**Background**
A toy company sells electronic pets to large retail chains. The chains renew the range every year and expect fresh colours on a toy that already works. The company needs a battery-powered walking toy rabbit with sounds, for children from three years. It comes with a toy carrot.

**Goals**
- It moves forward like a rabbit on hard indoor floors, at about one hop a second on fresh cells.
- A press on the forehead of no more than 5 N starts it.
- It plays two tunes, and makes eating sounds when the carrot is held to its mouth.
- Head, body and tail feel soft and can be wiped clean.
- New colours need no change to the working parts.

**Constraints**
- Volume: 100,000 a year.
- Standing size: at most 220 mm long, 130 mm wide and 240 mm high.
- Mass: at most 500 g with cells.
- Supply: replaceable AAA cells giving 4.5 V. It draws at most 2 W on average and runs for 2 hours on a set.
- The cells can be reached only with a tool, and the fastener stays with its cover.
- A child will hold, twist and pull it, also while it runs. It must bear 70 N at any paw, and 70 N at the nose, forward or sideways.
- Hair and carpet fibres must stay out of the gears.
- It must pass EN 71-1, EN IEC 62115 and ASTM F963.
- The maker is a general toy plant with a tool room, moulding hall, press shop, sewing room, and decorating and packing lines. It has regular suppliers of castings, machined parts, wire goods, textiles, rubber, electronics and motors.

# The design

**What one hop asks for**

I budget 420 g, so the rabbit weighs 4.1 N. In the worst moment all of it rests on the hind feet, which touch the floor up to about 25 mm ahead of the hips. That is 4.1 N × 25 mm = 0.10 N m at the hips, once a second.

The child's load is far larger. 70 N upward at a hind paw, 30 mm from the hip, gives 2.1 N m. 70 N backward at a front paw, 42 mm below the shoulder, gives 2.9 N m. So the drive is sized for the hop, and the legs, levers and stops for the child.

**Both sides together, on one crankshaft**

Legs that step left and right in turn would leave the weight on fewer feet at each step. The feet stand 37 mm either side of the middle under a tall, heavy head, so the rabbit would have to rock toward the standing feet or tip. I move both sides in phase. It also looks like a hop, and one motor is enough.

Two acetal cranks with 5 mm throw sit on a 4 mm hexagon shaft, 15 mm from the hip axle. Each crank pin runs in a slotted lever and swings the hind leg asin(5/15) = 19.5° each way, 39° in all. A 54 mm steel link from the same pin drives a 19 mm lever at the shoulder, which swings the front leg through about 30°. A flat at each end of the shaft lets the cranks go on in step or not at all.

**From 8,000 rpm to one hop a second**

A size 130 motor with a slow winding runs free at 8,000 rpm and is rated at 1 mN m. Three spur stages of 10 to 35 teeth and one of 10 to 30 give 129 to 1, so the crank turns at 62 rpm.

The crank pin comes within 10 mm of the hip axle, so the hip turns at up to 5/10 of the crank's speed. The hop therefore needs at most 0.10 × 0.5 = 0.05 N m at the crank. At 67 % efficiency the train gives 0.001 × 129 × 0.67 = 0.086 N m.

A worm would save stages, but at about 40 % efficiency it gives 0.051 N m, which leaves nothing for the bearings. Spur gears also let the motor lie across the body, with every shaft parallel in a gearbox of two halves. Gears are acetal, since they rub on steel pins and on each other with grease only. The closed box is there to keep the grease in and hair out.

**When a child holds a leg**

With a rigid drive, 2.1 N m at one hip becomes up to 1.05 N m at the crank in mid-swing. That is 117 N on the output gear's 9 mm pitch radius. With a 4 mm face, module 0.6 and a form factor of 0.3, the tooth sees about 160 MPa, and acetal yields near 65.

So the output gear slides on a hub with six sloping teeth, held shut by a spring of about 14 N (3.5 N/mm × 4.1 mm). It should slip at about 0.11 N m, still to be tested, which is above the 0.086 N m that the motor gives at its rated torque. The tooth then carries 12 N and about 17 MPa.

At the end of a swing the clutch can't help, because the force runs straight through the crank's centre. There the crank pin takes 2.1 N m / 14.1 mm = 150 N, which bends it to about 35 MPa. A hollow 7 mm peg on each leg runs in a curved slot in the chassis, whose ends take a leg that is forced further.

**Layers between the legs**

Width is used up in layers, counted from the middle: gearbox to 15.5 mm, crank to 18.3, link to 19.7, hind lever to 23.5, chassis wall from 24.2 to 26, then the leg. The broad hind feet set the overall width at about 110 mm.

The cells go low in the belly to balance the head. Laid across, their tray would be 52 mm wide, and the chassis is 48.4 mm inside. Laid lengthwise, three cells need a bay 34.2 mm wide and 49.4 mm long. A door with a tongue and one M2 screw closes it, and a nylon washer keeps the screw on the door.

**A soft animal over a hard frame**

Sewn plush would be soft but can't be wiped. Hard painted shells wipe clean but aren't soft. I use 2 mm TPE skins, moulded 0.4 mm smaller all round than the ABS cores, stretched on and bonded. Seven studs button the body skin to the chassis. Skins and shells carry the colour, so a new season needs only new pigment.

The head is two ABS cores, split across. Their hollow neck is 24 mm in diameter and grips the chassis deck between two flanges, with two equal keys against turning, one in front and one behind.

**Forehead, mouth and voice**

The forehead button rides on two posts and moves 1.3 mm onto a soft-travel switch. Its spring pushes back with 1.3 to 1.7 N. A reed switch behind the muzzle points forward and senses a magnet in the carrot, however the carrot is turned. A 27 mm speaker sits behind 13 holes in the rear panel, next to the slide switch.

**What 100,000 a year decides**

All ABS, acetal and TPE pieces are injection moulded. Shells, cores and legs are ABS with walls mostly of 1.5 to 1.8 mm and drafted faces. The legs are cored from their inner side and the chassis halves open toward the middle. The skins are moulded over mandrels and stripped off, which TPE allows.

Links and battery contacts are stamped. Axles are cold headed with a collar. The crankshaft is sawn, turned and milled from hexagon bar, and springs are coiled. Motor, speaker, switches, pins, clips and screws are bought. All tapping screws are 2.3 mm.

**Wires, assembly and service**

No wire crosses a moving joint. Eight wires come down the neck. Four plugs with 2, 3, 4 and 5 poles go into the main board, so none fits the wrong socket. A resettable fuse sits on the plus terminal, ahead of all wiring.

The drive is built and closed as a unit. Tray, drive, board and head are laid into the right chassis half, the plugs go in, and the left levers, back shell and left half follow. Then come the skins, face, rear panel, tail and legs, and the cells last. A user can change cells, the leg caps prise out to reach the leg screws, and two screws release the rear panel. Anything deeper means cutting the bond of the skin.

**Check against the brief**

- Size: met, at about 188 × 110 × 213 mm of the 220 × 130 × 240 mm allowed.
- Mass: not shown. 420 g is a budget, and adding up the pieces could bring 470 g, too near the 500 g limit for a guess. The sum must be done from the model. 470 g would raise the hop's need at the crank only to 0.06 N m.
- Hop rate: to be tested. It makes 62 a minute free-running, but the hop takes 0.14 A of the 0.6 A that stall the motor, which could slow it to about 48. If so, the gearing must change.
- Walking on hard floors: to be tested. I expect about 25 mm/s. On rubbery floors it may rear with fresh cells and make little way with tired ones. It can't steer.
- Forehead press: to be tested, since switch and skin add to the spring's 1.7 N.
- Tunes and carrot: provided for by a voice chip that holds 96 s of sound, though it isn't drawn yet. The sensing distance is to be tested.
- Soft and wipeable: the TPE can be wiped, but its hardness has yet to be chosen and felt over the hard cores. The eyes, nose, rear panel and the bare shell round the legs and under the belly are hard, and the buyer must be asked about that. The sound holes and leg slots mean wiping only, no washing.
- New colours: met, since only pigment changes.
- Power: met, at 0.25 A × 4.5 V = 1.1 W on average, against 2 W.
- Two hours: to be tested. It takes 0.5 Ah from AAA cells.
- Cells behind a tool, captive screw: met. It takes a screwdriver, and the 4 mm washer can't pass the door's 2.2 mm hole.
- Hair: the gears are boxed in, but the levers outside the box are not. To be tested.
- 70 N at a paw: to be tested. The front leg's key sees about 43 MPa at its edges, which is close to the limit of ABS, so the key must be made longer or wider.
- 70 N forward at the nose: to be tested. The cement sees only about 0.6 MPa, but the pull also tips the head with 70 N × 44 mm = 3.1 N m, which the neck's flanges must carry.
- 70 N sideways at the nose: to be tested. The bending of the nose's stem and of its socket's 1.3 mm wall is still to be worked out. The pull also twists the neck with 70 N × 65 mm = 4.6 N m. A single key would take 350 N on about 6.5 mm², some 54 MPa, which is more than ABS should carry. So the rear core has an equal key opposite the front core's, and twist and pull together put (4.6 N m / 13 mm + 70 N) / 2 = 212 N on the front one, or some 33 MPa. The pull must also be tested for a gap between the chassis halves, since the keys push them apart.
- Volume: the processes suit it, but the mould cavities and the time to bond the skins need working out.
- Standards: to be tested. The carrot's weld must hold, since a child could swallow the magnet.

design.py (build123d, millimetres) builds the pieces and their assembly, and ends with product, the parts list, where each made piece names the folder of its shop programs. Its other words: bodies: what moves as one, the first standing still; joins: how the copies of a body hold; joints: a tree, each at 0 in the pose drawn; holds_by: the pair that keeps a setting, or hand, or load; stops: copies that meet at the end of a range; loops: pins that close a linkage; couples: gears, screws, belts and cables; followers: pushed along until they touch; springs: their two ends; cables: drawn only; order: each copy with the way it comes from, and how far; show: about six seconds of the product at work; along: threaded on before the wire is fixed; beside: lies by the product; yearly: how many are made in a year; spec: the ratings, loads, sizes and flows of such a product; drives: what moves each axis; balances: it walks, flies, swims or balances. Part 1 of 3:

FILE: design.py
"""A walking toy rabbit: a soft skin over rigid cores, one motor, four legs, sounds."""

import math
from functools import cache
from itertools import accumulate

from build123d import *


# Pieces are drawn as seen from the rabbit's left: X runs to the tail, Y up, Z to its left.
# Head sizes count from between the feet; body sizes from the hip axle, with X along the belly.
HIP = (28, 17.5)
PITCH = 22  # the belly's slope against the head
SOLE, LEAN = 4.1, 4.6  # crouched on its four soles, it stands that much higher and leans that far forward
UPRIGHT = Pos(0, 0, SOLE) * Plane.XZ.location * Rot(0, 0, LEAN)
IN_HEAD = Pos(*HIP) * Rot(0, 0, -PITCH)
BODY = UPRIGHT * IN_HEAD

SHOULDER = (-67, 11)

# Mouldings and screws
SKIN, STRETCH = 2, 0.4  # the skins are drawn as moulded, that much smaller all round than their cores
CORE = SKIN - STRETCH
WALL = 1.8
THIN = 1.5
DRAFT = 1
PLAY = 0.1
GAP = 0.3
LEAD_IN = 0.4
SCREW_D = 2.3
SCREW_SHORT, SCREW_MEDIUM, SCREW_DEEP, SCREW_LONG, FLANGE_SCREW = 6, 8, 10, 25, 5
PILOT_D, CLEAR_D, BOSS_D, WELL_D = 1.8, 2.5, 5, 5
WIRE_D, PLUG_PITCH = 1.1, 2
TUBE_D, SPIGOT_H, SEAT_H = 7.6, 1.2, 3  # the tube round a screw's well, the boss that enters it, where the head bears
SPIGOT_D = 4.6
FLANGE_D, FLANGE_T = 7, 0.6
FAR = 70  # beyond any wall

# Head. An egg is (centre, radii, pitch, yaw); a rope is a row of beads (x, y, z, radius).
SKULL = ((-18.5, 131.5, 0), (43.5, 37.5, 43), 6)
BROW = ((-37, 146.5, 0), (16.5, 19.5, 29), 14)
JOWL = ((-36.5, 102.5, 0), (41, 29, 47.5), 25)
TEMPLE = ((-11, 116, 25), (27.5, 29.5, 21), 20, 20)
BRIDGE = [(-44, 153.5, 0, 7.5), (-55.5, 139, 0, 7), (-62, 128, 0, 8.5)]
CHEEK = [(-61, 111, 19, 13), (-54, 106, 29, 15), (-41, 100, 34, 16), (-26, 99, 34, 16.5), (-12, 108, 28, 16)]
CHEEKBONE = [(-65, 116.5, 19, 6.5), (-59.5, 113.5, 29, 8), (-50, 109, 37.5, 8.5), (-37, 104.5, 42, 8.5), (-24, 104.5, 42.5, 8), (-13, 112, 40, 6.5)]
SNOUT = ((-71, 121, 0), (13, 8, 8.5), 16)
LIP = ((-75, 115.5, 6), (10.5, 9.5, 8.5), 20, 0)
CHIN = ((-71.5, 106.5, 0), (6.5, 3.6, 6.5), 25)
FROWN, FROWN_DEPTH, FROWN_W = [(139, 2.5), (165, 9)], 0.7, 2  # a soft crease over each eye, from the bridge up: height and place across
# Stations of a sculpted form: (x, y) on its spine, the spine's heading, the cone angle of the section there.
HEAD_STATIONS = [(-70, 118, 0, 3), (-63, 118, 0, 21), (-48, 119, 0, 32), (-36, 121, 0, 44), (-29, 123, 0, 61), (-24, 124, 0, 82), (-21, 125, 0, 108), (-19, 125, 0, 140), (-18, 125, 0, 176)]
# Ears, row by row: inner rim, outer rim, back, half width, wall.
LEFT_EAR = [((-11, 157, 10), (-13, 153, 21), (10, 125, 17), 12, 7), ((-3.5, 163.5, 13.5), (-5.5, 159, 29.5), (19, 136, 24), 13.5, 7),
            ((3.5, 170, 17.5), (2, 165.5, 38), (25.5, 149.5, 30), 14.3, 6.3), ((10.5, 178.5, 21.5), (9.5, 174.5, 44), (30.5, 165, 34), 14.3, 5.6),
            ((16.5, 188, 26), (16, 185.5, 46.5), (33.3, 181, 37), 12.6, 5), ((21, 197, 31), (21, 195.5, 46), (33, 194, 39), 9.5, 4.4),
            ((24.5, 203.5, 35.5), (24.5, 203, 43.5), (31, 202.5, 39.5), 5.7, 3.5), ((27.2, 206.3, 38.8), (27.2, 206.3, 40.8), (29, 206, 39.8), 1.7, 1.5)]
RIGHT_EAR = [((-11, 157, -8), (-13, 153, -21), (10, 125, -17), 12, 7), ((-2, 163, -7.5), (-4, 160, -27), (19.5, 139, -20), 13, 7),
             ((7, 169, -6.5), (5, 169, -30.5), (25.5, 156, -20), 14.3, 6.3), ((14, 177, -5.5), (12.5, 179, -31.5), (28, 173.5, -19), 15, 5.6),
             ((16.5, 186.5, -4.5), (14.5, 188.5, -30), (26, 188, -17), 14.6, 5), ((13.5, 195, -5), (11.5, 196.5, -27), (19, 198.5, -15.5), 12.7, 4.4),
             ((8, 200.5, -7), (7, 201.3, -21), (10.5, 204, -14), 8.5, 3.5), ((4.3, 202.8, -11.5), (4.3, 202.8, -15), (5.3, 204.2, -13.2), 2.6, 1.6)]
EAR_RIM = 1.9
CROWN_TUFT = [[(-15, 164, -4, 3), (-14.5, 169, -4.5, 3.1), (-11.5, 172.5, -4, 2.2), (-8.5, 174.5, -2.5, 0.9)],
              [(-14, 164, 1, 3), (-13, 169, 1, 3.2), (-10, 172.5, 1.5, 2.3), (-7, 174, 2.5, 0.9)],
              [(-12, 163, 6, 2.6), (-11, 167, 6.3, 2.7), (-9, 169.8, 6.5, 2), (-6.5, 171, 7, 0.9)],
              [(-9.5, 162, 9.5, 2), (-8.5, 165, 10, 2.1), (-7, 167, 10.3, 1.6), (-5, 167.8, 10.6, 0.8)]]

# Eyes and lashes, on the plane of the eye's seat
EYE_YAW, EYE_RISE = 40, 20
EYE, RIGHT_EYE = (Pos(-36, 131, side * 25) * Rot(0, -side * EYE_YAW, 0) * Rot(-side * EYE_RISE, 0, 0) for side in (1, -1))
EYE_BALL = ((-24.5, 116, 17.5), (48, 37.5, 30), 60, -13.5)
EYE_OUTLINE = [(-32, 3.5), (-31, -3), (-28, -7.5), (-22, -10.5), (-14.5, -13), (-6, -16.5), (3.5, -20), (10, -22), (16, -22), (21.5, -20), (25.5, -15), (28, -8),
               (28.3, -2), (27.8, 4.5), (25, 11), (20.5, 16.5), (14.5, 21), (4, 24.5), (-7, 25.5), (-16.5, 24), (-24.5, 18.5), (-30, 11)]
EYE_PEGS = [(-11, 3), (9, 1)]
PEG_D, PEG_END = 3, -3
EYE_NOTCH = (29, 4.5, 12, 18)  # its middle and size: it clears the rear core
# A lash, row by row: its root on the eye, its free edge, its thickness.
LASH = [((-31.3, 2.5, 5.2), (-32.1, 2.7, 5.8), 1.2), ((-30.4, 6.5, 6.2), (-31.7, 7.3, 7), 1.8), ((-27.4, 12.5, 8.3), (-29, 13.8, 9), 2.2), ((-22.3, 17.8, 10.4), (-23.7, 19.8, 11), 2.4),
        ((-15, 21.6, 12.2), (-16.3, 24, 13), 2.6), ((-6, 23, 13.3), (-6, 26, 13.8), 2.6), ((4, 22, 12.6), (5.5, 26.3, 13.4), 2.6), ((12.5, 19, 10.3), (16, 22.8, 12.6), 2.6),
        ((17.5, 15.8, 8.8), (24, 18.8, 12.5), 2.8), ((20, 13.4, 8), (29.6, 15.8, 13.6), 2.8), ((21.6, 11.4, 7.5), (27, 12, 10.3), 2.8), ((23.2, 9.2, 6.8), (28, 8.8, 9), 2.8),
        ((24.8, 6.8, 6.2), (32.2, 5.4, 10), 2.4), ((25.4, 5, 5.8), (31, 3.7, 8.8), 1.4)]
LASH_PEGS, LASH_PEG_D, LASH_PEG, LASH_BOSS_D = (4, 6, 8, 11), 2.2, 4, 4.4  # rows that carry a peg, the last two under the wing

# Nose
NOSE = [((-79.3, 126.6, 0), (5.7, 2.9, 6), -18), [(-82.3, 125, 0, 2.5), (-79.8, 126.2, 3.4, 2.2), (-77.3, 126.5, 6.3, 1.6)], [(-82.3, 125, 0, 2.6), (-83.6, 122, 0, 1.3)]]
NOSE_STATIONS = [(-81, 125.8, 0, 10), (-81, 125.8, 0, 90), (-80, 126, 0, 170)]
NOSE_Y, NOSE_OVAL, NOSE_STEM = 124, (7.6, 4.4), (-80.5, -67)  # an oval stem, cemented in a socket of the front core
NOSE_SOCKET_WALL, NOSE_SOCKET_END = 1.3, -73.5
NOSE_SEAT = Pos(-80, NOSE_Y) * Rot(0, 0, 30)
MUZZLE_WALL = 5

# Body
RUMP = ((-14.5, 25, 0), (47.5, 43, 36), 30)
CHEST = ((-63.5, 12, 0), (31.5, 25.5, 41), 6)
NECK = ((-68.5, 41.5, 0), (35, 25, 36), -21)
THIGH = ((-11, 24, 19), (31.5, 30, 22.5), 0, 3)
FLANK = ((-45, 20, 0), (36, 29, 37), 0)
KEEL, KEEL_HALF = [(-72, 1, 0, 14), (-40, 1, 2, 14), (-8, 1, 0, 14)], 14
BODY_STATIONS = [(-62, 22, -60, 4), (-61, 21, -45, 42), (-54, 21, -20, 75), (-36, 22, 0, 90), (-20, 23, 12, 103), (-14, 24, 25, 136), (-13, 24, 33, 176)]
BELLY = -10.5
# The skin's hem, and inside it the edge of the leg wells; both run on under the belly.
HEM = [(-83, -24), (-83, -10), (-84.5, -3), (-88, 3), (-89.8, 11), (-88.3, 20), (-83, 27.5), (-76, 31), (-68, 31.7), (-58.5, 28), (-51, 21), (-46.3, 12), (-44, 4), (-40, -0.4), (-34, -1), (-27.5, 0.2),
       (-22.5, 6), (-15, 16.5), (-5, 22.8), (4, 23.8), (14, 21), (24, 15), (36, 10), (48, -2), (40, -24), (10, -32), (-30, -33), (-70, -32)]
WELLS = [(-79, -22), (-79.3, -10), (-80.7, -2), (-83.7, 4), (-85.3, 11.5), (-83.8, 19), (-80, 24), (-74.5, 27), (-68, 27.7), (-60.5, 24.7), (-54.3, 18.7), (-50.2, 10.5), (-48, 2.5), (-43, -2.8), (-34, -3.6), (-25.7, -2),
         (-20, 4.6), (-13, 14.5), (-4.5, 20), (4, 21), (13, 18), (19.5, 11.5), (22, 3), (22, -10), (19, -22), (0, -28), (-30, -29), (-66, -28)]
WELL_Z = 26
WELL_SEAM, WELL_SEAM_R, WELL_SEAM_BEARINGS = (0.6, 0.4), 12.5, (125, -15)  # wide and deep: round the shoulder, and out from there
HEM_STUDS, BIB_STUD, STUD_D, STUD_HEAD_D = [(-57, 33), (-34, 4), (-8, 27)], (-70, 1), 3, 4.2  # they button the hem to the chassis, on each flank and in front
HEM_LAND, TAIL_LAND = -7.6, 7  # flats on the lowest rims, for the gates
CHEST_TUFT = [[(-57, 57, -1, 2.5), (-57.5, 65, 1.5, 4.2), (-57.5, 72, 2.5, 3), (-56, 77.5, 0.5, 1.3)], [(-56.5, 54, -3, 2.5), (-57.5, 61, -6.5, 4.2), (-57, 68, -7, 3), (-55, 74, -9, 1.3)],
              [(-56, 52, -5, 2.2), (-57, 56, -10.5, 3.4), (-56.5, 61, -13.5, 2.6), (-54, 65, -16, 1.3)], [(-56.5, 53, 1.5, 2.3), (-57.5, 58, 6, 3.6), (-57.5, 63, 8, 2.8), (-56, 67, 7.5, 1.3)],
              [(-55.5, 50, 4, 2.2), (-56.5, 52.5, 9.5, 3.2), (-56.5, 56, 12.5, 2.5), (-55.5, 60, 13, 1.3)], [(-55.5, 48.5, 0, 2), (-57.5, 52, -0.5, 3.3), (-58, 56, -1, 2.6), (-57, 59.5, -2, 1.3)]]
TAIL = ((28, 52, 0), (21, 23.5, 13), -5)
TAIL_LOCKS = [[(28, 52, 5, 8), (35, 62, 3, 8), (31, 71, 1, 5.5), (22, 75.5, 0, 3.5)], [(24, 50, 6, 7), (26, 60, 7, 5.5), (21, 67, 6, 4.2), (16, 71, 3, 3.2)], [(28, 36, 4, 7.5), (40, 41, 3, 7), (47, 47, 1, 5), (50.5, 51, 0, 3)],
              [(32, 45, 7, 6.5), (41, 53, 5, 6.5), (42.5, 62, 3, 5), (39, 68, 2, 3.4)], [(26, 40, 8, 5.5), (32, 49, 10.5, 4.5), (31, 57, 10.5, 3.2)], [(18, 52, 5, 6), (14, 61, 5, 5), (9, 67, 3, 3.6)]]
TAIL_TUFTS = [[(17, 46, 8.5, 2), (16.5, 51, 10, 2.8), (17.5, 55.5, 11.5, 1.6)], [(21, 53, 10, 2), (22, 58, 11, 2.8), (24, 62.5, 11.5, 1.6)],
              [(28, 44, 12, 2), (30, 48.5, 14, 2.8), (31, 53, 15.5, 1.6)], [(33, 37, 9, 2), (37.5, 40, 10.5, 2.8), (41, 43.5, 11, 1.6)]]
TAIL_STATIONS = [(24, 52, 40, 5), (26, 53, 40, 70), (28, 54, 40, 115), (30, 55, 40, 177)]

# Legs, about their axles, as they stand when it crouches
LEG_IN, LEG_PART, LEG_MID = 28, 32, 37  # across: the open side, the parting, the middle of the sections
SPLAY = 4
SHANK_CURL, TOE_CURL = 0.3, 2.4  # how far the rim turns in
# Each leg is four eggs: top, shank, ball and paw. The hind foot rolls on its ball
LEGS = {"front": {"face": 44.5, "toes": (38, 45), "stop": (15, -105),
                  "eggs": [((0, 1, LEG_MID), (10.4, 12.6, 12.3), 20), ((-5.5, -21, LEG_MID), (7.8, 28, 9.6), 19), ((-20.7, -43.7, LEG_MID), (10.8, 7.1, 10.4), -13), ((-27.7, -41.7, LEG_MID), (12.2, 9.4, 11.5), 23)],
                  "stations": [(0, 2, -105, 8), (0, 2, -105, 45), (0, 0, -105, 82), (-3, -12, -107, 90), (-6.5, -24, -110, 90), (-10.5, -33.5, -120, 90), (-15.5, -40, -145, 90), (-22, -42, -172, 90), (-27.5, -42, -180, 98),
                               (-28, -42, -180, 118), (-28, -42, -180, 139), (-28, -42, -180, 158), (-28, -42, -180, 175)]},
        "hind": {"face": 46.5, "toes": (36.5, 44.5), "stop": (10.3, 48),
                 "eggs": [((-0.7, 1.2, LEG_MID), (16.2, 16.8, 14.4), 0), ((-12, -10, LEG_MID), (22, 9, 12.5), -15), ((-20.2, -11.2, LEG_MID), (13.8, 10.3, 12.8), -5), ((-30.3, -7.8, LEG_MID), (13.9, 10.2, 17.7), 12)],
                 "stations": [(2, 1, -170, 6), (1, 1, -170, 46), (-1, 0, -168, 84), (-11, -4.5, -168, 90), (-20, -8.5, -175, 90), (-27.5, -8.5, -180, 96),
                              (-30, -8.5, -180, 116), (-30.5, -8.5, -180, 138), (-30.5, -8.5, -180, 158), (-30.5, -8.5, -180, 175)]}}
# A hollow peg on each leg ("stop": radius and bearing) runs in a slot of the chassis, whose ends take the load of a leg that is forced past its swing
STOP_D, STOP_BORE, RIB_T = 7, 4, 1.2
PAW_RIB_X = -26
TOE_GROOVE, TOE_WIDTH, TOE_ARC = 2.5, 2, (-58, 78)  # deep, wide, and how far round the paw it runs
CAP_D, CAP_T = 13, 1.5
CAP_WELL_D, CAP_ARM, CAP_BARB = 9.6, (1, 3, 5.6), (0.55, 1.6)  # two snap arms (thick, wide, long) and their barbs (proud, lead-in)
LEG_HUB_D = 14.6

# Drive, in body sizes
# Seen from the left the crank turns clockwise, from 63 times a minute on fresh cells to 35 on tired ones, and the rabbit hops forward at any of these.
# It would rear at 78, so the motor has a slow winding that no cells can bring to that speed.
MODULE, LAST_MODULE, PINION_TEETH, WHEEL_TEETH, OUTPUT_TEETH, SHIFT, BACKLASH = 0.5, 0.6, 10, 35, 30, 0.3, 0.1
STAGES = [(LAST_MODULE, OUTPUT_TEETH), *3 * [(MODULE, WHEEL_TEETH)]]  # from the crank back to the motor
RATIO = math.prod(teeth / PINION_TEETH for _, teeth in STAGES)
MOTOR_RPM, MOTOR_NM, GEARING_YIELD = 8000, 0.001, 0.67  # free speed, rated torque
MOTOR_TYPE = f"DC motor, size 130, 4.5 V 0.3 A, {MOTOR_RPM} rpm free, 0.6 A stalled, knurled shaft"
THROW, HIP_ARM, SHOULDER_ARM, LINK = 5, 15, 19, 54
CRANK_BEARING, TRAIN_BEARINGS = 150, (75, 100, 135, 190)  # from the hip to the crank, and on from shaft to shaft
CRANK = Vector(HIP_ARM, 0).rotate(Axis.Z, CRANK_BEARING)
SHAFTS = [CRANK]
for bearing, (module, teeth) in zip(TRAIN_BEARINGS, STAGES):
    SHAFTS.append(SHAFTS[-1] + Vector(module * (PINION_TEETH + teeth) / 2, 0).rotate(Axis.Z, bearing))
GEAR_SHAFTS, MOTOR = SHAFTS[3:0:-1], SHAFTS[4]
WHEEL_T, WHEEL_GAP, PINION_T, LAST_PINION_T, OUTPUT_T = 3, 0.5, 4, 8.2, 4
SHROUD = (7.7, 3.3)  # the last pinion is plain beside the clutch
WHEEL_TOPS = [12 - k * (WHEEL_T + WHEEL_GAP) for k in range(3)]
PIN_D, PIN_LENGTHS, PIN_TOP, PIN_BOSS_D, PIN_PLAY = 2, (16, 16, 24), 14.4, 4, 0.1
MOTOR_FACE, MOTOR_D, MOTOR_FLATS, MOTOR_LENGTH, MOTOR_TAIL_D, MOTOR_SHAFT_D, MOTOR_SHAFT = 3, 20.1, 15.1, 25, 10, 2, 9.4  # 130-size motor
MOTOR_NOSE, MOTOR_TAG, MOTOR_TAG_PITCH = (6.15, 1.7), (2, 0.3, 2), 9  # its front boss, and its solder tags on one flat of the end cap
MOTOR_BACK, MOTOR_SCREW = MOTOR_FACE - MOTOR_LENGTH, MOTOR + Vector(10, 0)
PINION_PRESS, PINION_CAP = 0.05, 0.9
AXLE_D, AXLE, AXLE_COLLAR, AXLE_PRESS, AXLE_FREE_D = 4, 50, (5.3, 1.5), 0.08, 3.75  # the right lever is pressed on; the left one turns on the thinner end
BOX_HALF = 15.5
BOX_OUTLINE = [(5, -4.4), (5, 40), (-9, 49.2), (-41.1, 49.2), (-41.1, 22), (-46, 17), (-72.5, 17), (-72.5, 6), (-40, 6), (-35, 9.5), (-24.7, 9.5), (-24.7, -1.7), (-22, -4.4)]
BOX_SCREWS, BOX_PEGS, BOX_PEG_D = [(-57, 11.5), (-25, 18), (0.6, 36.6)], [(-48, 11.5), (0, 27.5)], 2.4
WIRE_FORK, WIRE_HOOK, WIRE_SLOT = (-74.6, 13), (-41.9, 36), 1.3  # they keep the battery's and the motor's wires off the levers
CRANK_Z, CRANK_D, PLATE_T, JOURNAL_D, JOURNAL_IN, CRANK_PIN_D = BOX_HALF + GAP, 16.2, 2.5, 7.4, 13, 5.4
HEX, CRANK_FLOOR, PRESS = 4, 1, 0.1
JOURNAL_SWELL = 0.1  # the journal is moulded that much under size, since it grows when the crank is pressed on
CRANKSHAFT = 2 * (CRANK_Z + PLATE_T - CRANK_FLOOR)
SHAFT_FLAT = (1.3, 3.2)  # off the axis, and long: one corner is cut away at each end, so that the cranks go on in step or not at all
# The clutch slips at about 0.11 N m: twice the hop's load, and under the 0.15 to 0.18 N m that stall the motor. Its hub stays put and the gear slides: a hub that slid would jam on the hexagon.
CLUTCH_D, CLUTCH_T, DOGS, DOG_R, DOG, DOG_H, DOG_FLANK = 14.4, 2.5, 6, 5.2, (3, 3.2), 0.8, 55
CLUTCH_NM, CLUTCH_Z, SLEEVE_D, SPRING_SEAT = 0.11, -1.7, 6.8, 1.2
WASHER, CLIP, CLIP_PLAY = (5.3, 10, 1), (3.2, 7, 0.6), 0.05  # ISO 7089 M5 and DIN 6799 3.2: bore, outside, thickness
CLIP_Z = (CLUTCH_Z + CLUTCH_T, GAP - JOURNAL_IN)
SLEEVE = CLUTCH_Z - CLIP_Z[1] - CLIP[2] - WASHER[2] - PLAY  # it reaches the washer, and guides the spring
RING_D, RING_FROM_END = 3.8, 2.4  # a groove at each end, into which the pressed crank settles
LINK_Z, LINK_T, LINK_EYE_D, LINK_W = CRANK_Z + PLATE_T + 0.2, 1.2, 9.5, 5
# Levers, keys and pins bear 70 N at a paw, since the clutch can't slip at the crank's dead points.
HIP_LEVER_Z, HIP_LEVER_T, HIP_LEVER_W, SHOULDER_LEVER_W = LINK_Z + LINK_T + GAP, 3.5, (11.6, 17), (13, 12)
HUB_D, COLLAR_D, HUB_NECK_D, KEY_FLATS, KEY_FROM, KEY_TO, RUNNING = 9, 11.4, 10, 7, 27, 35, 0.25
# Crouched, the slotted levers stand at the end of their swing.
HIP_SWING = math.degrees(math.asin(THROW / HIP_ARM))
HIP_ANGLE = CRANK_BEARING - HIP_SWING
CRANK_ANGLE = HIP_ANGLE - 90
CRANK_PIN = CRANK + Vector(THROW, 0).rotate(Axis.Z, CRANK_ANGLE)


def shoulder_angle(pin):
    """Where the link holds the shoulder lever, for a place of the crank pin."""
    span = pin - Vector(SHOULDER)
    return math.degrees(math.atan2(span.Y, span.X) + math.acos((span.length ** 2 + SHOULDER_ARM ** 2 - LINK ** 2) / (2 * span.length * SHOULDER_ARM)))


SHOULDER_ANGLE = shoulder_angle(CRANK_PIN)
SHOULDER_PIN = Vector(SHOULDER) + Vector(SHOULDER_ARM, 0).rotate(Axis.Z, SHOULDER_ANGLE)
SHOULDER_SWING = [shoulder_angle(CRANK + Vector(THROW, 0).rotate(Axis.Z, angle)) - SHOULDER_ANGLE for angle in range(360)]
AXLES = {"front": (SHOULDER, SHOULDER_ANGLE), "hind": ((0, 0), HIP_ANGLE)}
SWINGS = {"front": [round(min(SHOULDER_SWING), 1), round(max(SHOULDER_SWING), 1)], "hind": [0, round(2 * HIP_SWING)]}
LINK_ANGLE = math.degrees(math.atan2((SHOULDER_PIN - CRANK_PIN).Y, (SHOULDER_PIN - CRANK_PIN).X))
# Coil springs: wire, outside, active coils, free and fitted length
CLUTCH_SPRING = (0.9, 9.6, 2.5, 10.7, CLUTCH_Z - OUTPUT_T + SPRING_SEAT - CLIP_Z[1] - CLIP[2] - WASHER[2])
CELL_SPRING = (0.5, 6, 3, 8, 3.9)
BUTTON_SPRING = (0.6, 12, 2.5, 10.5, 6.2)

# Chassis and back shell: the three side screws are seen
LONG_SCREWS, LONG_SEAT, LONG_SPIGOT = [(-80.2, 7), (17.5, 6)], 22, 4
TRAY_SCREW, TRAY_SEAT, TRAY_HALF = (-36, -5.8), 24, 22.7
BELLY_WALL = 2
DECK, DECK_T, SADDLE = 80, 3, [(1.5, 80), (13, 96)]  # head sizes
BACK = Pos(-2, 44.5) * Rot(0, 0, -34) * Rot(-90, 0, 0)  # the back shell's rim, with Z outward
LUGS, LUG_DROP, LUG_W, LUG_T, LUG_HOLE_D = (-24, 22), 4.4, 8, 2, 4.4
LUG_CHAMFER = 1.5  # the lugs' ends clear the gearbox
LUG_SCREWS = [tuple((BACK * Pos(x, 0, -LUG_DROP)).position)[:2] for x in LUGS]
TAIL_PEG, TAIL_PEG_X, TAIL_PEG_TOP, TAIL_WALL, TAIL_COLLAR = (28, 16), 18, 24, 2.2, 3

# Battery bay for three AAA cells (IEC R03), seen from above, about the middle of its rim
BAY_X, BAY_Y = -51, BELLY + BELLY_WALL + GAP
BAY = BODY * Pos(BAY_X, BAY_Y) * Rot(-90, 0, 0)
CELL_D, CELL_LENGTH, CELL_PITCH, CONTACT_T = 10.3, 44.3, 11.8, 0.4
PIP = (4, 0.4)  # an emboss, across and high: it centres a spring, or meets a cell's plus
BAY_LENGTH, BAY_WIDTH, BAY_DEPTH, BAY_WALL = CELL_LENGTH + CELL_SPRING[4] + PIP[1] + 2 * CONTACT_T, 34.2, 10.7, 1.3
CELL_Z, CELL_RIB, CONTACT_LIP = 5.4, 1.2, (1.1, 2.3)  # the lips, thick and high, stay under the cells' shoulders
BAY_FLANGE, SHELF_END, DOOR_SCREW_X = 20.4, 38.6, 31.5
HATCH, HATCH_HALF, DOOR_T, TONGUE = (-25, 37.2), 18.6, 2, (2, 16, 0.9)
NUT, RETAINER = (4, 1.6), (2, 4, 0.5)  # ISO 4032 M2, and the washer that keeps the door's screw captive
CONTACT_W, CONTACT_H, TAB, BARB = 10.4, 10.2, (3.2, 4.6, 1.1), (0.25, 7, 8.6)  # a barb on each edge: proud, from and to
TAB_HOLE_Y, PIP_Y = CONTACT_H + TAB[1] - TAB[0] / 2 - PLAY, CELL_Z - (BAY_DEPTH - PLAY - CONTACT_H)
FUSE, FUSE_LEAD = (7.4, 3), (0.5, 5.1, 7)  # radial PTC: its disc; its leads' thickness, pitch and reach from the disc's middle

# Head cores and what they hold, in head sizes
SPLIT = -15
FRONT = Plane((SPLIT, 0, 0), (0, 0, 1), (-1, 0, 0)).location
REAR = Plane((SPLIT, 0, 0), (0, 0, -1), (1, 0, 0)).location
CORE_ENDS = {"front": (-1, 53, 110), "rear": (1, 35, 133)}  # the way from the split, how far, and the height of the end
CORE_FLOOR, FLOOR_T, CHEEK_SHELF = 84, 2.6, 108  # the floor is thicker than the walls, since it carries the head on the neck
NECK_D, NECK_FLANGE_D, NECK_KEY = 24, 30, 5
HEAD_SCREWS = [(side * x, y) for x, y in ((17, 153), (33, 118)) for side in (1, -1)]
BASE_T = 1.2
BUTTON = Pos(-32.6, 154.9) * Rot(0, 0, 30) * Rot(-90, 0, 0) * Rot(0, 0, 90)  # the forehead's platform, with Z outward and X across
BUTTON_POSTS, BUTTON_POST_D, BUTTON_POST_H, BUTTON_TRAVEL = 11.2, 4.8, 5.4, 1.3
BUTTON_HOLE_Y = 159  # for its wires
BUTTON_DOME_D, BUTTON_TOP, BUTTON_WALL = 15, 10.7, 1.3
TACT, TACT_PLUNGER, TACT_LEGS = (6, 6, 3.5), (3, 1.5), (6.6, 4)  # EVQP0 type: over its legs, and their pitch
BOARD_T, BUTTON_PADS = 1, [(-6, -4.9), (6, -4.9)]
BUTTON_BOARD = [(-14.7, -1.5), (-10, -6.5), (10, -6.5), (14.7, -1.5), (14.7, 1.5), (10, 6.5), (-10, 6.5), (-14.7, 1.5)]  # its cut corners clear the eyes' rims
REED, REED_Y, REED_LEAD = (2.2, 14), 108, 3  # it points at the mouth, so the carrot works however it is turned
SPEAKER_D, SPEAKER_T, SPEAKER_MAGNET, SPEAKER_Y, SPEAKER_DEPTH = 27, 2.2, (14, 2.3), 118, 22
STRAP_SCREWS, STRAP_W, STRAP_T = 18.5, 7, 1.6
FOAM, FOAM_GAP = (12, 1.5), 1
STRAP_DEPTH = SPEAKER_DEPTH - SPEAKER_T - SPEAKER_MAGNET[1] - FOAM_GAP

# Main board, which stands in the chest, clear of the levers and open to the left until the chassis is closed
MAIN_BOARD = [(-23, -6), (-7.5, -6), (16.5, -15.5), (23, -13), (23, 6), (-23, 6)]
MAIN_T, BOARD_Z, BOARD_HOLES = 1.6, 7, [(-19.5, 2.5), (19.5, 2.5)]
BOARD = IN_HEAD.inverse() * Pos(-25, 67, -BOARD_Z)
BOARD_SCREWS = [tuple((BOARD * Pos(*at)).position)[:2] for at in BOARD_HOLES]
# JST PH: poles, the middle of the pins, and turn. No two have the same number of poles, so none takes another's plug.
SOCKETS = {"Battery": (2, (-12.9, 3.2), 0), "Motor": (3, (19, -6.4), 90), "Face": (4, (-3.5, 3.2), 0), "Nape": (5, (8.9, 3.2), 0)}
SOCKET, SOCKET_OFFSET, SOCKET_WALL, SOCKET_FLOOR, PLUG_TOP = (3.9, 4.5, 6), 0.55, 0.5, 1.2, 8  # longer than its row of pins, wide, high

# Rear panel, seen from behind; depths count from the split
PANEL_HALF = [(0, 99.5), (9, 102), (15.5, 109), (18.5, 119), (17.8, 129), (14.5, 137), (8.5, 141.3), (0, 142.3)]
PANEL_OUTLINE = PANEL_HALF + [(-x, y) for x, y in PANEL_HALF[-2:0:-1]]
PANEL_DEPTH, PANEL_PROUD, PANEL_SEAT = 25.5, 0.5, 32.6
PANEL_SCREWS = [(-12.5, 122), (12.5, 122)]
GRILLE_Y, GRILLE_PITCH, GRILLE_ROWS, GRILLE_D, GRILLE_WINDOW_D = 113.5, 5, (1, 4, 3, 4, 1), 1.9, 20
SWITCH_Y, SWITCH, SWITCH_LEVER, SWITCH_TRAVEL = 133.5, (11.5, 5.5, 5), (3, 7), 3  # the lever's end backs the knob against a push
SWITCH_RECESS, RECESS_DEPTH = (14, 9.5), 36
KNOB, KNOB_TOP, KNOB_FLANGE, KNOB_ROOM = 6.4, 39.5, (14.2, 8.2, 1.2), 0.4

# Carrot: radius along its length, creases (place, angle round it), leaves (rows of beads)
CARROT = [(0, 0), (0.6, 2.3), (3, 4.5), (9, 6.8), (22, 10.5), (36, 13.3), (46, 13.3), (51.5, 10.5), (54.2, 6), (55, 0)]
CARROT_WALL, CARROT_LIP = 2, 0.8  # a step joint, welded by ultrasound; the ridge that melts is left off
CARROT_CREASES = [(12, 70), (19, 120), (26, 55), (32, 105), (40, 65), (44, 125)]
CARROT_PEGS, MAGNET, MAGNET_X = [(22, 4.6), (38, 8)], (8, 12), 7  # the magnet lies along the tip
LEAVES = [[(56, 0.3, 0.1, 1.5), (60, 2.5, 0.2, 2.6), (66, 7, 0.2, 3.8), (71, 11.5, 0.2, 2.2)], [(57, 0, 0, 1.7), (63, 0, 0, 2.7), (71, 0, 0, 3.9), (78, 0.5, 0, 2.2)],
          [(56.5, -0.3, -0.1, 1.4), (60, -2.5, -0.2, 2.6), (66, -7, -0.2, 3.8), (70, -11, -0.2, 2.2)]]
STALK_D = 4.4
CARROT_PLACE = Pos(-5, 76, 4.65) * Rot(0, -14.5, 0)


# ---------------------------------------------------------------- sculpted forms
# A form is a function that tells how far a point lies outside it.

def egg(centre, radii, pitch=0, yaw=0):
    axes = Plane(Rot(0, yaw, 0) * Rot(0, 0, -pitch))
    (cx, cy, cz), (a, b, c) = centre, radii
    (ax, ay, az), (bx, by, bz), (gx, gy, gz) = axes.x_dir / a, axes.y_dir / b, axes.z_dir / c

    def outside(x, y, z):
        x, y, z = x - cx, y - cy, z - cz
        u, v, w = x * ax + y * ay + z * az, x * bx + y * by + z * bz, x * gx + y * gy + z * gz
        size = math.hypot(u, v, w)
        return size * (size - 1) / math.hypot(u / a, v / b, w / c) if size > 0.01 else -min(radii)
    return outside


def faired(rows, steps):
    """The rows of numbers, with a smooth run of steps from each to the next."""
    ends = [[2 * a - b for a, b in zip(rows[0], rows[1])], *rows, [2 * a - b for a, b in zip(rows[-1], rows[-2])]]
    return [[b + t / 2 * (c - a + t * (2 * a - 5 * b + 4 * c - d + t * (3 * (b - c) + d - a))) for a, b, c, d in zip(*ends[k:k + 4])]
            for k in range(len(rows) - 1) for t in (i / steps for i in range(steps))] + [list(rows[-1])]


def rope(beads):
    row = [(bead[:3], bead[3]) for bead in faired(beads, 8)]

    def outside(*point):
        gaps = [math.dist(point, centre) - radius for centre, radius in row]
        k = min(max(gaps.index(min(gaps)), 1), len(gaps) - 2)
        a, b, c = gaps[k - 1:k + 2]
        bow = a - 2 * b + c
        return b - (a - c) ** 2 / (8 * bow) if abs(a - c) < 2 * bow else min(a, b, c)
    return outside


def below(plane):
    (ox, oy, oz), (nx, ny, nz) = plane.origin, plane.z_dir
    return lambda x, y, z: (x - ox) * nx + (y - oy) * ny + (z - oz) * nz


def blended(first, *others):
    """The first form with the others, each (radius, form), run into it; a negative radius keeps only what lies in both."""
    def outside(*point):
        a = first(*point)
        for radius, form in others:
            b = form(*point)
            fill = max(1 - abs((a - b) / radius), 0) ** 2 * radius / 4
            a = (min(a, b) if radius > 0 else max(a, b)) - fill
        return a
    return outside


def paired(form):
    return lambda x, y, z: form(x, y, math.hypot(z, 0.8))


def spread(form, half):
    """The form drawn out across, with draft."""
    return lambda x, y, z: form(x, y, max(z - half, 0)) + min(z - half, 0) * math.tan(math.radians(2 * DRAFT))


def frowning(form):
    (y0, z0), (y1, z1) = FROWN

    def outside(x, y, z):
        along = min(max((y - y0) / (y1 - y0), 0), 1)
        return form(x, y, z) + (x < SPLIT) * FROWN_DEPTH * math.sin(math.pi * along) * math.exp(-((z - z0 - (z1 - z0) * along) / FROWN_W) ** 2)
    return outside


def sunk(form, depth):
    return lambda *point: form(*point) + depth


def reach(form, start, way):
    """How far it is from a point inside the form to its surface."""
    gap = lambda t: form(start[0] + way[0] * t, start[1] + way[1] * t, start[2] + way[2] * t)
    near, inner = 0, gap(0)
    while (outer := gap(far := near + max(-inner, 1))) < 0:
        near, inner = far, outer
    for _ in range(5):
        t = near - inner * (far - near) / (outer - inner)
        if abs(miss := gap(t)) < 0.002:
            break
        near, inner, far, outer = (t, miss, far, outer) if miss < 0 else (near, inner, t, miss)
    return t


def ring(points):
    """A smooth closed line in two halves of unlike pace, whose ends keep a loft from twisting."""
    count, half = len(points), len(points) // 2
    at = lambda k: points[k % count]
    way = lambda k: ((at(k + 1) - at(k - 1)) * 8 - (at(k + 2) - at(k - 2))) / 12
    return Wire([Edge.make_spline([at(k + i) for i in range(half + 1)], [way(k) / pace, way(k + half) / pace], parameters=[pace * i for i in range(half + 1)], scale=False)
                 for k, pace in ((0, 1), (half, 2))])


def sculpted(form, stations, steps, spokes, z=0, seam=0.625):
    """The form as one smooth solid, lofted through sections round its spine; both ends close with a small flat."""
    rows, sections = faired(stations, steps), []
    near = lambda end, other: [[a + (b - a) * t for a, b in zip(end, other)] for t in (0.12, 0.4)]
    rows = [rows[0], *near(*rows[:2]), *rows[1:-1], *near(*rows[:-3:-1])[::-1], rows[-1]]
    for k, (x, y, heading, cone) in enumerate(rows):
        start, axis = Vector(x, y, z), Vector(1, 0, 0).rotate(Axis.Z, heading)
        spoke = (Vector(0, 0, 1).cross(axis) * math.sin(math.radians(cone)) - axis * math.cos(math.radians(cone)))
        ways = [spoke.rotate(Axis((0, 0, 0), axis), 360 * (i + round(seam * spokes)) / spokes) for i in range(spokes)]
        points = [start + way * reach(form, tuple(start), tuple(way)) for way in ways]
        if k in (0, len(rows) - 1):
            middle = sum(points, Vector()) / spokes
            tilt = sum(((a - middle).cross(b - middle) for a, b in zip(points, points[1:] + points[:1])), Vector()).normalized()
            points = [p - tilt * (p - middle).dot(tilt) for p in points]
        sections.append(ring(points))
    return Solid.make_loft(sections)


def lock(beads):
    """A lock of fur: round sections along a curl."""
    row, sections = faired(beads, 2), []
    along = lambda k: (Vector(row[min(k + 1, len(row) - 1)][:3]) - Vector(row[max(k - 1, 0)][:3])).normalized()
    tip = lambda k, way: [*(Vector(row[k][:3]) + along(k) * row[k][3] * 0.8 * way), row[k][3] * 0.35]
    row = [tip(0, -1), *row, tip(len(row) - 1, 1)]
    for k, (*centre, radius) in enumerate(row):
        plane = Plane(centre, along(k).cross(Vector(0, 0, 1)), along(k))
        sections.append(ring([plane.from_local_coords(Vector(radius, 0).rotate(Axis.Z, 45 * i + 90)) for i in range(8)]))
    return Solid.make_loft(sections)


def ear(rows):
    """A cupped ear with rolled rims, lofted through crescents."""
    sections = []
    for row in faired([(*inner, *outer, *back, half, wall) for inner, outer, back, half, wall in rows], 3):
        inner, outer, back, half, wall = Vector(row[:3]), Vector(row[3:6]), Vector(row[6:9]), *row[9:]
        middle, across, mouth = (inner + outer) / 2, (outer - inner).normalized(), (outer - inner).length / 2
        depth, aft, rim = (back - middle).length, (back - middle).normalized(), min(EAR_RIM, mouth * 0.55)
        swell = half - mouth - rim
        side = [(0.62 * half, 0.86 * depth), (half, 0.5 * depth), (mouth + rim + 0.4 * swell, 0.14 * depth), (mouth + 0.45 * rim, -0.5 * rim), (mouth - 0.6 * rim, -0.4 * rim),
                (mouth - 1.15 * rim, 0.28 * (depth - wall)), (0.55 * (mouth - rim), 0.8 * (depth - wall))]
        crescent = [(0, depth), *side, (0, depth - wall), *((-u, v) for u, v in reversed(side))]
        sections.append(ring([middle + across * u + aft * v for u, v in crescent]))
    return Solid.make_loft(sections)


def widened(outline, by, mitred=False):
    """A closed outline moved outward all round."""
    points, moved = [Vector(p) for p in outline], []
    sense = math.copysign(90, sum(a.cross(b).Z for a, b in zip(points[1:] + points[:1], points)))
    for a, p, b in zip(points[-1:] + points, points, points[1:] + points[:1]):
        way = ((b - p).normalized() + (p - a).normalized()) / 2
        moved.append(p + way.rotate(Axis.Z, sense) * by / way.length ** (2 if mitred else 1))
    return moved


def loss(height, draft=DRAFT):
    return abs(height) * math.tan(math.radians(draft))


def prism(outline, z0, z1, grow=0, draft=DRAFT, both=False):
    """A smooth outline from z0, where it is larger by grow, narrowing by its draft to z1, or both ways."""
    marks = [0, *accumulate(math.dist(a, b) for a, b in zip(outline, outline[1:] + outline[:1]))]
    levels = [(z, grow - loss(z - z0, draft)) for z in ((2 * z0 - z1, z0, z1) if both else (z0, z1))]
    return Solid.make_loft([Wire([Edge.make_spline([p + Vector(0, 0, z) for p in widened(outline, by)], periodic=True, parameters=marks)]) for z, by in levels], ruled=True)


def slab(corners, z0, z1, grow=0, radius=0, draft=DRAFT / 2):
    """A polygon with round corners from z0, where it is larger by grow, narrowing by its draft to z1."""
    face = Face(Wire.make_polygon([p + Vector(0, 0, z0) for p in widened(corners, grow, True)]))
    face = face.fillet_2d(radius, face.vertices()) if radius else face
    way = Vector(0, 0, z1 - z0)
    return Solid.extrude_taper(face if face.normal_at().dot(way) > 0 else -face, way, draft) if draft else Solid.extrude(face, way)


def oblong(x0, x1, y0, y1):
    return [(x0, y0), (x1, y0), (x1, y1), (x0, y1)]


def centred(width, height, x=0, y=0):
    return oblong(x - width / 2, x + width / 2, y - height / 2, y + height / 2)


def post(at, root, tip, d, draft=DRAFT / 2):
    """A boss or a cored hole along Z that has the diameter d at its tip."""
    plane = Plane((*tuple(at)[:2], root), (1, 0, 0), (0, 0, tip - root))
    return Solid.make_cone(d / 2 + loss(tip - root, draft), d / 2, abs(tip - root), plane) if draft else Solid.make_cylinder(d / 2, abs(tip - root), plane)


def bore(at, z0, z1, d):
    return post(at, z0, z1, d, 0)


def pilot(at, mouth, end):
    """The cored hole for a tapping screw, which narrows from its mouth."""
    return post(at, mouth - 0.5, end, PILOT_D + 0.05 - 2 * loss(end - mouth, DRAFT / 2))


def spigot(at, root, tip, d, draft=0):
    """A peg or pilot with a chamfered tip."""
    return post(at, root, tip, d, draft).intersect(post(at, root, tip, d - 2 * LEAD_IN, 45)).solids()[0]


def countersink(at, mouth, way, d, size=LEAD_IN):
    """The lead-in of a hole that runs that way from its mouth."""
    return post(at, mouth, mouth + way * size, d, 45)


def socket(at, depth, d):
    """The hole in a parting face that takes a spigot."""
    return [post(at, -1, depth + PLAY, d, DRAFT / 2 if depth > 3 else 0), countersink(at, 0, 1, d)]


def other_hand(shape):
    return shape.mirror(Plane.XY)


def both_hands(*shapes):
    return [*shapes, *map(other_hand, shapes)]


FACE = paired(blended(egg(*SKULL), (8, egg(*BROW)), (10, egg(*JOWL)), (10, egg(*TEMPLE)), (5, rope(BRIDGE)), (4, rope(CHEEK)), (4, rope(CHEEKBONE))))
HEAD = paired(blended(frowning(FACE), (4, egg(*SNOUT)), (3, egg(*LIP)), (2, egg(*CHIN))))
TRUNK = paired(blended(egg(*RUMP), (14, egg(*CHEST)), (14, egg(*NECK)), (10, egg(*THIGH)), (10, egg(*FLANK)), (6, spread(rope(KEEL), KEEL_HALF))))
POMPOM = paired(blended(egg(*TAIL), *((2, rope(curl)) for curl in TAIL_LOCKS)))


@cache
def head_form(depth=0):
    """The outside of the head, or a surface that deep under it, which keeps clear of the muzzle's thicker wall."""
    if depth < PLAY:
        return sculpted(sunk(HEAD, depth), HEAD_STATIONS, 5, 88, seam=0.5)
    return sculpted(blended(sunk(FACE, depth), (4, sunk(HEAD, depth + MUZZLE_WALL - SKIN))), [(-58, 118, 0, 6), *HEAD_STATIONS[2:]], 4, 48, seam=0.5)


@cache
def body_form(depth=0):
    return sculpted(sunk(TRUNK, depth), BODY_STATIONS, 4, 40)


@cache
def eye_ball(depth=0):
    centre, radii, pitch, yaw = EYE_BALL
    a, b, c = (r - depth for r in radii)
    ball = Solid.make_sphere(1, Plane.ZX).transform_geometry(Matrix([[a, 0, 0, 0], [0, b, 0, 0], [0, 0, c, 0]]))
    return ball.moved(EYE.inverse() * Pos(centre) * Rot(0, yaw, 0) * Rot(0, 0, -pitch))


def splayed(z):
    return Plane((0, 0, z), (1, 0, 0), (0, math.tan(math.radians(SPLAY)), 1))


def limb(kind, depth=None):
    """The form of a leg, with a flat for its cap; with a depth, the hollow in its inner side."""
    upper, shank, heel, paw = kind["eggs"]
    slope, lean = math.tan(math.radians(2 * DRAFT)), math.tan(math.radians(SPLAY))
    outer = blended(egg(*upper), (7, egg(*shank)), (-3, lambda x, y, z: z - lean * y - kind["face"]), (4, egg(*heel)), (4, egg(*paw)))
    whole = lambda x, y, z: outer(x, y, max(z, LEG_MID)) + slope * min(z - LEG_MID, 0)
    toe_tip = (paw[0][0] - paw[1][0], paw[0][1] + 2)
    curl = lambda x, y: SHANK_CURL + (TOE_CURL - SHANK_CURL) / (1 + (math.dist((x, y), toe_tip) / 17) ** 4)

    def toes(x, y, z):
        along = (math.degrees(math.atan2(y - paw[0][1], paw[0][0] - x)) - TOE_ARC[0]) / (TOE_ARC[1] - TOE_ARC[0])
        run = (1 - min(abs(2 * along - 1), 1) ** 3) ** 2 * min(math.dist((x, y), paw[0][:2]) / 7, 1)
        return TOE_GROOVE * run * sum((1 + ((z - at) / TOE_WIDTH) ** 2) ** -1.5 for at in kind["toes"])

    def outside(x, y, z):
        across = z + lean * y
        inward = min(max(LEG_PART - across, 0) / (LEG_PART - LEG_IN), 1.3)
        return whole(x, y, across) + (curl(x, y) * inward ** 2 + 8 * slope * inward + toes(x, y, z) if depth is None else depth + curl(x, y) + slope * (across - LEG_IN) / 2)
    return blended(outside, (-3, below(splayed(LEG_IN - 5).reverse())))


@cache
def leg_form(name, depth=None):
    kind = LEGS[name]
    return sculpted(limb(kind), kind["stations"], 4, 72, sum(kind["toes"]) / 2, 0.75) if depth is None else sculpted(limb(kind, depth), kind["stations"], 3, 36, LEG_MID + 1, 0.75)

def lash_form():
    sections = []
    rows = faired([(*root, *edge, thick) for root, edge, thick in LASH], 2)
    for k, row in enumerate(rows):
        root, edge, r = Vector(row[:3]), Vector(row[3:6]), row[6] / 2
        along = Vector(rows[min(k + 1, len(rows) - 1)][:3]) - Vector(rows[max(k - 1, 0)][:3])
        out = (edge - root).normalized()
        up = along.cross(out).normalized()
        span = (edge - root).length
        side = [(-0.7 * r, 0.7 * r), (0.1 * span, r), (0.5 * span, r), (0.9 * span, 0.85 * r), (span + 0.55 * r, 0.6 * r)]
        oval = [(-r, 0), *side, (span + 0.8 * r, 0), *((u, -v) for u, v in reversed(side))]
        sections.append(ring([root + out * u + up * v for u, v in oval[9:] + oval[:9]]))
    return Solid.make_loft(sections)


# ---------------------------------------------------------------- skins and face

def openings(play):
    """Where the eyes and the rear panel come through the skin."""
    return [*both_hands(prism(EYE_OUTLINE, -1, 30, play, DRAFT / 2).moved(EYE)), prism(PANEL_OUTLINE, PANEL_DEPTH - 3, 50, 1.5 * play, 0).moved(REAR)]


def nose_oval(front, back, grow, draft):
    """An oval between two places along X, larger by grow in front and narrowing backward by its draft."""
    return Solid.make_loft([Wire([Edge.make_ellipse(*(size / 2 + grow - (x - front) * math.tan(math.radians(draft)) for size in NOSE_OVAL))]).moved(Pos(0, NOSE_Y, SPLIT - x)) for x in (front, back)])


def nose_stem(grow=0, more=0):
    return nose_oval(NOSE_STEM[0], NOSE_STEM[1] + more, grow, DRAFT / 2)


def nose_socket(grow=0):
    return nose_oval(NOSE_SOCKET_END - grow, NOSE_STEM[1] + 5, NOSE_SOCKET_WALL + grow, -DRAFT)


def make_head_skin(stock=0):
    with BuildPart() as skin:
        add(head_form(-stock))
        add([ear(LEFT_EAR), ear(RIGHT_EAR)])
        for curl in CROWN_TUFT:
            add(lock(curl))
        add(head_form(SKIN), mode=Mode.SUBTRACT)
        add(body_form(CORE - PLAY + stock).moved(IN_HEAD), mode=Mode.SUBTRACT)
        add(openings(PLAY - stock), mode=Mode.SUBTRACT)
        add(nose_socket(PLAY).moved(FRONT), mode=Mode.SUBTRACT)
        add(make_nose(), mode=Mode.SUBTRACT)
    return skin.part


def tail_peg(grow=0, root=5, top=TAIL_PEG_TOP):
    return slab(centred(*TAIL_PEG, TAIL_PEG_X), root, top + grow, grow + loss(top + grow - root, 2 * DRAFT), TAIL_PEG[1] / 2 + grow - 0.5, 2 * DRAFT)


STUDS = [Plane((*at, 0)) for at in HEM_STUDS]
BIB = Plane((*BIB_STUD, 0), (0, 1, 0), (-1, 0, 0))


def hem_stud(plane):
    """It is pushed through the chassis wall, and its head spreads behind."""
    outer, inner = (reach(sunk(TRUNK, depth), tuple(plane.origin), tuple(plane.z_dir)) for depth in (SKIN / 2, CORE + WALL))
    head = inner - STUD_D / 2
    return turned((0, head - 2), (STUD_D / 2 - 0.4, head - 2), (STUD_HEAD_D / 2, head - 0.5), (STUD_HEAD_D / 2, head), (STUD_D / 2, head), (STUD_D / 2, outer), (0, outer)).moved(plane.location)


def stud_hole(plane, grow=0):
    outer = reach(TRUNK, tuple(plane.origin), tuple(plane.z_dir))
    return bore((0, 0), outer - 8, outer + 1, STUD_D + PLAY + 2 * grow).moved(plane.location)


def make_body_skin(stock=0):
    with BuildPart() as skin:
        add(body_form(-stock))
        for curl in CHEST_TUFT:
            add(lock(curl).moved(IN_HEAD.inverse()))
        add(body_form(SKIN), mode=Mode.SUBTRACT)
        add([hem_stud(BIB), *both_hands(*map(hem_stud, STUDS))])
        add(prism(HEM, 0, 50, 0.25 - stock, DRAFT * 0.7, both=True), mode=Mode.SUBTRACT)
        add(head_form(stock).moved(IN_HEAD.inverse()), mode=Mode.SUBTRACT)
        add(tail_peg(PLAY - stock).moved(BACK), mode=Mode.SUBTRACT)
        split(bisect_by=Plane.ZX.offset(HEM_LAND))
    return skin.part


def tail_room(depth):
    """The hollow of the tail, above the collar that grips the peg."""
    room = blended(sunk(POMPOM, depth), (-5, lambda *point: depth * TAIL_COLLAR / TAIL_WALL - TRUNK(*point)))
    return sculpted(room, [(x + 3, y + 3, *angles) for x, y, *angles in TAIL_STATIONS], 7, 48).moved(BACK.inverse())


def make_tail():
    with BuildPart() as tail:
        add(sculpted(POMPOM, TAIL_STATIONS, 11, 64).moved(BACK.inverse()))
        for tuft in both_hands(*map(lock, TAIL_TUFTS)):
            add(tuft.moved(BACK.inverse()))
        add(body_form().moved(BACK.inverse()), mode=Mode.SUBTRACT)
        add(tail_room(TAIL_WALL), mode=Mode.SUBTRACT)
        add(tail_peg(-STRETCH), mode=Mode.SUBTRACT)
        split(bisect_by=Plane.XY.offset(TAIL_LAND))
    return tail.part


def lash_pegs(grow=0, more=0, above=0):
    return [post(root, root[2] + above, root[2] - LASH_PEG - more, LASH_PEG_D + 2 * grow, DRAFT) for root, *_ in (LASH[k] for k in LASH_PEGS)]


def eye_room(depth):
    return eye_ball(depth).intersect(prism(EYE_OUTLINE, -1, 30, -depth))


@cache
def make_left_eye():
    with BuildPart() as eye:
        add(eye_ball())
        add(prism(EYE_OUTLINE, 0, 30), mode=Mode.INTERSECT)
        add(eye_room(THIN).solids()[0].cut(*(post(LASH[k][0], FAR / 4, LASH[k][0][2] - LASH_PEG - GAP - 1, LASH_BOSS_D, DRAFT) for k in LASH_PEGS)), mode=Mode.SUBTRACT)
        add([post(at, 30, PEG_END, PEG_D - 0.2).intersect(eye_ball(THIN / 2)).solids()[0] for at in EYE_PEGS])
        add([*lash_pegs(PLAY, GAP, 2), slab(centred(*EYE_NOTCH[2:], *EYE_NOTCH[:2]), -1, 2, draft=2 * DRAFT)], mode=Mode.SUBTRACT)
    return eye.part


def make_right_eye():
    return mirror(make_left_eye(), Plane.XY)


@cache
def make_left_lash():
    with BuildPart() as lash:
        add(lash_form())
        add(eye_ball().cut(*lash_pegs(-PLAY / 2, above=3)), mode=Mode.SUBTRACT)
        add(lash_pegs())
    return lash.part


def make_right_lash():
    return mirror(make_left_lash(), Plane.XY)


@cache
def make_nose():
    ridge = Face(Wire.make_polygon([(-15, 0, 0), (-15, loss(15), 15), (-15, -15, 15), (-15, -15, -15), (-15, loss(15), -15)]))
    with BuildPart() as nose:
        add(sculpted(paired(blended(egg(*NOSE[0]), (2, rope(NOSE[1])), (2, rope(NOSE[2])))), NOSE_STATIONS, 7, 28))
        add(Solid.extrude(ridge, (30, 0, 0)).moved(NOSE_SEAT), mode=Mode.SUBTRACT)
        add(nose_stem().moved(FRONT))
        chamfer(nose.faces().sort_by(Axis.X)[-1].edges(), LEAD_IN)
    return nose.part


@cache
def panel_dome(depth):
    return sculpted(sunk(FACE, depth), [(-8, 121, 90, 25), (-8, 121, 90, 90), (-8, 121, 90, 155)], 7, 32, seam=0.5).moved(REAR.inverse())


def panel_room(depth):
    """The hollow of the rear panel, round its switch recess and screw wells."""
    wells = [slab(centred(*SWITCH_RECESS, 0, SWITCH_Y), 45, RECESS_DEPTH - depth + PLAY, depth, 1 + depth, DRAFT), *(post(at, 45, PANEL_SEAT - depth, WELL_D + 2 * depth) for at in PANEL_SCREWS)]
    return panel_dome(depth - PANEL_PROUD).intersect(prism(PANEL_OUTLINE, PANEL_DEPTH - 1, 50, -depth)).solids()[0].cut(*wells)


GRILLE = [((i - (count - 1) / 2) * GRILLE_PITCH, GRILLE_Y + (k - 2) * GRILLE_PITCH * math.sin(math.pi / 3)) for k, count in enumerate(GRILLE_ROWS) for i in range(count)]


def make_rear_panel():
    with BuildPart() as panel:
        add(panel_dome(-PANEL_PROUD))
        add(prism(PANEL_OUTLINE, PANEL_DEPTH, 50), mode=Mode.INTERSECT)
        add(panel_room(THIN), mode=Mode.SUBTRACT)
        add([slab(centred(*SWITCH_RECESS, 0, SWITCH_Y), 45, RECESS_DEPTH, 0, 1, DRAFT), *(post(at, 45, PANEL_SEAT, WELL_D) for at in PANEL_SCREWS)], mode=Mode.SUBTRACT)
        with BuildSketch(Plane.XY.offset(PANEL_DEPTH + THIN)):
            with Locations(*GRILLE):
                Circle(GRILLE_D / 2)
            with Locations(*PANEL_SCREWS):
                Circle(CLEAR_D / 2)
            with Locations((0, SWITCH_Y)):
                RectangleRounded(KNOB + SWITCH_TRAVEL + 2 * KNOB_ROOM, KNOB + 2 * KNOB_ROOM, 0.8)
        extrude(amount=20, mode=Mode.SUBTRACT)
    return panel.part


KNOB_DEPTH = RECESS_DEPTH - THIN - KNOB_FLANGE[2] - PLAY


def make_switch_knob():
    with BuildPart() as knob:
        with BuildSketch():
            RectangleRounded(*KNOB_FLANGE[:2], 1)
        extrude(amount=KNOB_FLANGE[2])
        with BuildSketch(Plane.XY.offset(KNOB_FLANGE[2])):
            RectangleRounded(KNOB, KNOB, 1)
        extrude(amount=KNOB_TOP - KNOB_DEPTH - KNOB_FLANGE[2], taper=DRAFT)
        fillet(knob.edges().group_by(Axis.Z)[-1], 0.6)
        with BuildSketch():
            Rectangle(SWITCH_LEVER[0], SWITCH_LEVER[0])
        extrude(amount=KNOB_TOP - KNOB_DEPTH - THIN, taper=DRAFT / 2, mode=Mode.SUBTRACT)
    return knob.part


# ---------------------------------------------------------------- legs

def key(z0, z1, grow=0):
    """The double flat on a lever's hub; its flats lie along the lever."""
    return post((0, 0), z0, z1, HUB_NECK_D + 2 * grow - 2 * loss(z1 - KEY_FROM, DRAFT / 2)).intersect(slab(centred(LEG_HUB_D, KEY_FLATS), z0, z1, grow)).solids()[0]


def leg_room(name, depth):
    face = LEGS[name]["face"]
    return leg_form(name, depth).cut(post((0, 0), FAR, KEY_FROM - 9, LEG_HUB_D - 0.4, DRAFT), post((0, 0), FAR, face - CAP_T - depth, CAP_D + 2 * depth - 0.4, DRAFT))


def cap_windows(name, grow=0):
    """Cored through the ends of the key's socket, they leave the ledges under which the cap's barbs catch."""
    ledge = LEGS[name]["face"] - CAP_T - CAP_ARM[2] + PLAY
    inner, outer = CAP_WELL_D / 2 - CAP_ARM[0] - CAP_BARB[0] - GAP, CAP_WELL_D / 2 + CAP_BARB[0] + PLAY
    return [slab(oblong(inner, outer, -CAP_ARM[1] / 2 - GAP, CAP_ARM[1] / 2 + GAP), KEY_FROM - 1, ledge + grow, loss(ledge - KEY_FROM, DRAFT / 2) + grow).rotate(Axis.Z, turn) for turn in (0, 180)]


def leg_ribs(name):
    """The root of the stop peg with the webs that tie it to the walls, and the rib across the front paw."""
    radius, bearing = LEGS[name]["stop"]
    ribs = [post((radius, 0), FAR, LEG_IN - 6, STOP_D - PLAY / 2), slab(centred(RIB_T, 40, radius), FAR, LEG_IN + 2, loss(FAR - LEG_IN, DRAFT / 2) - PLAY)]
    if name == "hind":
        ribs.append(slab(oblong(0, radius, -2.8, 2.8), FAR, LEG_IN + 2, loss(FAR - LEG_IN, DRAFT / 2)))
    paw = [slab(oblong(PAW_RIB_X - RIB_T / 2, PAW_RIB_X + RIB_T / 2, -FAR, -25), FAR, LEG_MID - 1, loss(FAR - LEG_MID, DRAFT / 2))] if name == "front" else []
    return [rib.rotate(Axis.Z, bearing) for rib in ribs] + paw


@cache
def leg(name):
    kind, lever_angle = LEGS[name], AXLES[name][1]
    stop, stop_end = Vector(kind["stop"][0], 0).rotate(Axis.Z, kind["stop"][1]), WELL_Z - WALL + PLAY
    with BuildPart() as part:
        add(leg_form(name))
        split(bisect_by=splayed(LEG_IN))
        add(leg_room(name, THIN).cut(*leg_ribs(name)), mode=Mode.SUBTRACT)
        add([post((0, 0), LEG_PART, KEY_FROM, LEG_HUB_D - 1, 3 * DRAFT), spigot(stop, LEG_PART, stop_end, STOP_D - PLAY, DRAFT / 2)])
        add(post(stop, stop_end - 1, kind["face"] - 3.2, STOP_BORE - GAP), mode=Mode.SUBTRACT)
        add(post((0, 0), kind["face"] + 1, kind["face"] - CAP_T, CAP_D + 0.4), mode=Mode.SUBTRACT)
        add(post((0, 0), kind["face"], KEY_TO + WALL, CAP_WELL_D, DRAFT), mode=Mode.SUBTRACT)
        add([key(KEY_FROM - 1, KEY_TO, PLAY / 2).rotate(Axis.Z, lever_angle - PITCH), bore((0, 0), KEY_FROM, FAR, CLEAR_D)], mode=Mode.SUBTRACT)
        add([window.rotate(Axis.Z, lever_angle - PITCH) for window in cap_windows(name)], mode=Mode.SUBTRACT)
    return part.part


def make_left_front_leg():
    return leg("front")


def make_right_front_leg():
    return mirror(make_left_front_leg(), Plane.XY)


def make_left_hind_leg():
    return leg("hind")


def make_right_hind_leg():
    return mirror(make_left_hind_leg(), Plane.XY)


def make_leg_cap():
    """It snaps in, and a blade in the seam prises it out."""
    (thick, wide, long), (proud, lead_in), r = CAP_ARM, CAP_BARB, CAP_WELL_D / 2 - PLAY
    with BuildPart() as cap:
        with BuildSketch(Plane.XZ):
            Polygon((r, 0), (r, -long), (r + proud, -long - 0.2), (r + proud, -long - 0.4), (r - PLAY, -long - lead_in), (r - thick + PLAY, -long - lead_in), (r - thick - PLAY, 0), align=None)
        revolve()
        add(slab(centred(CAP_D, wide), 0, -long - lead_in), mode=Mode.INTERSECT)
        with BuildSketch():
            Circle(CAP_D / 2)
        extrude(amount=CAP_T, taper=DRAFT)
        fillet(cap.edges().group_by(Axis.Z)[-1], 0.5)
    return cap.part
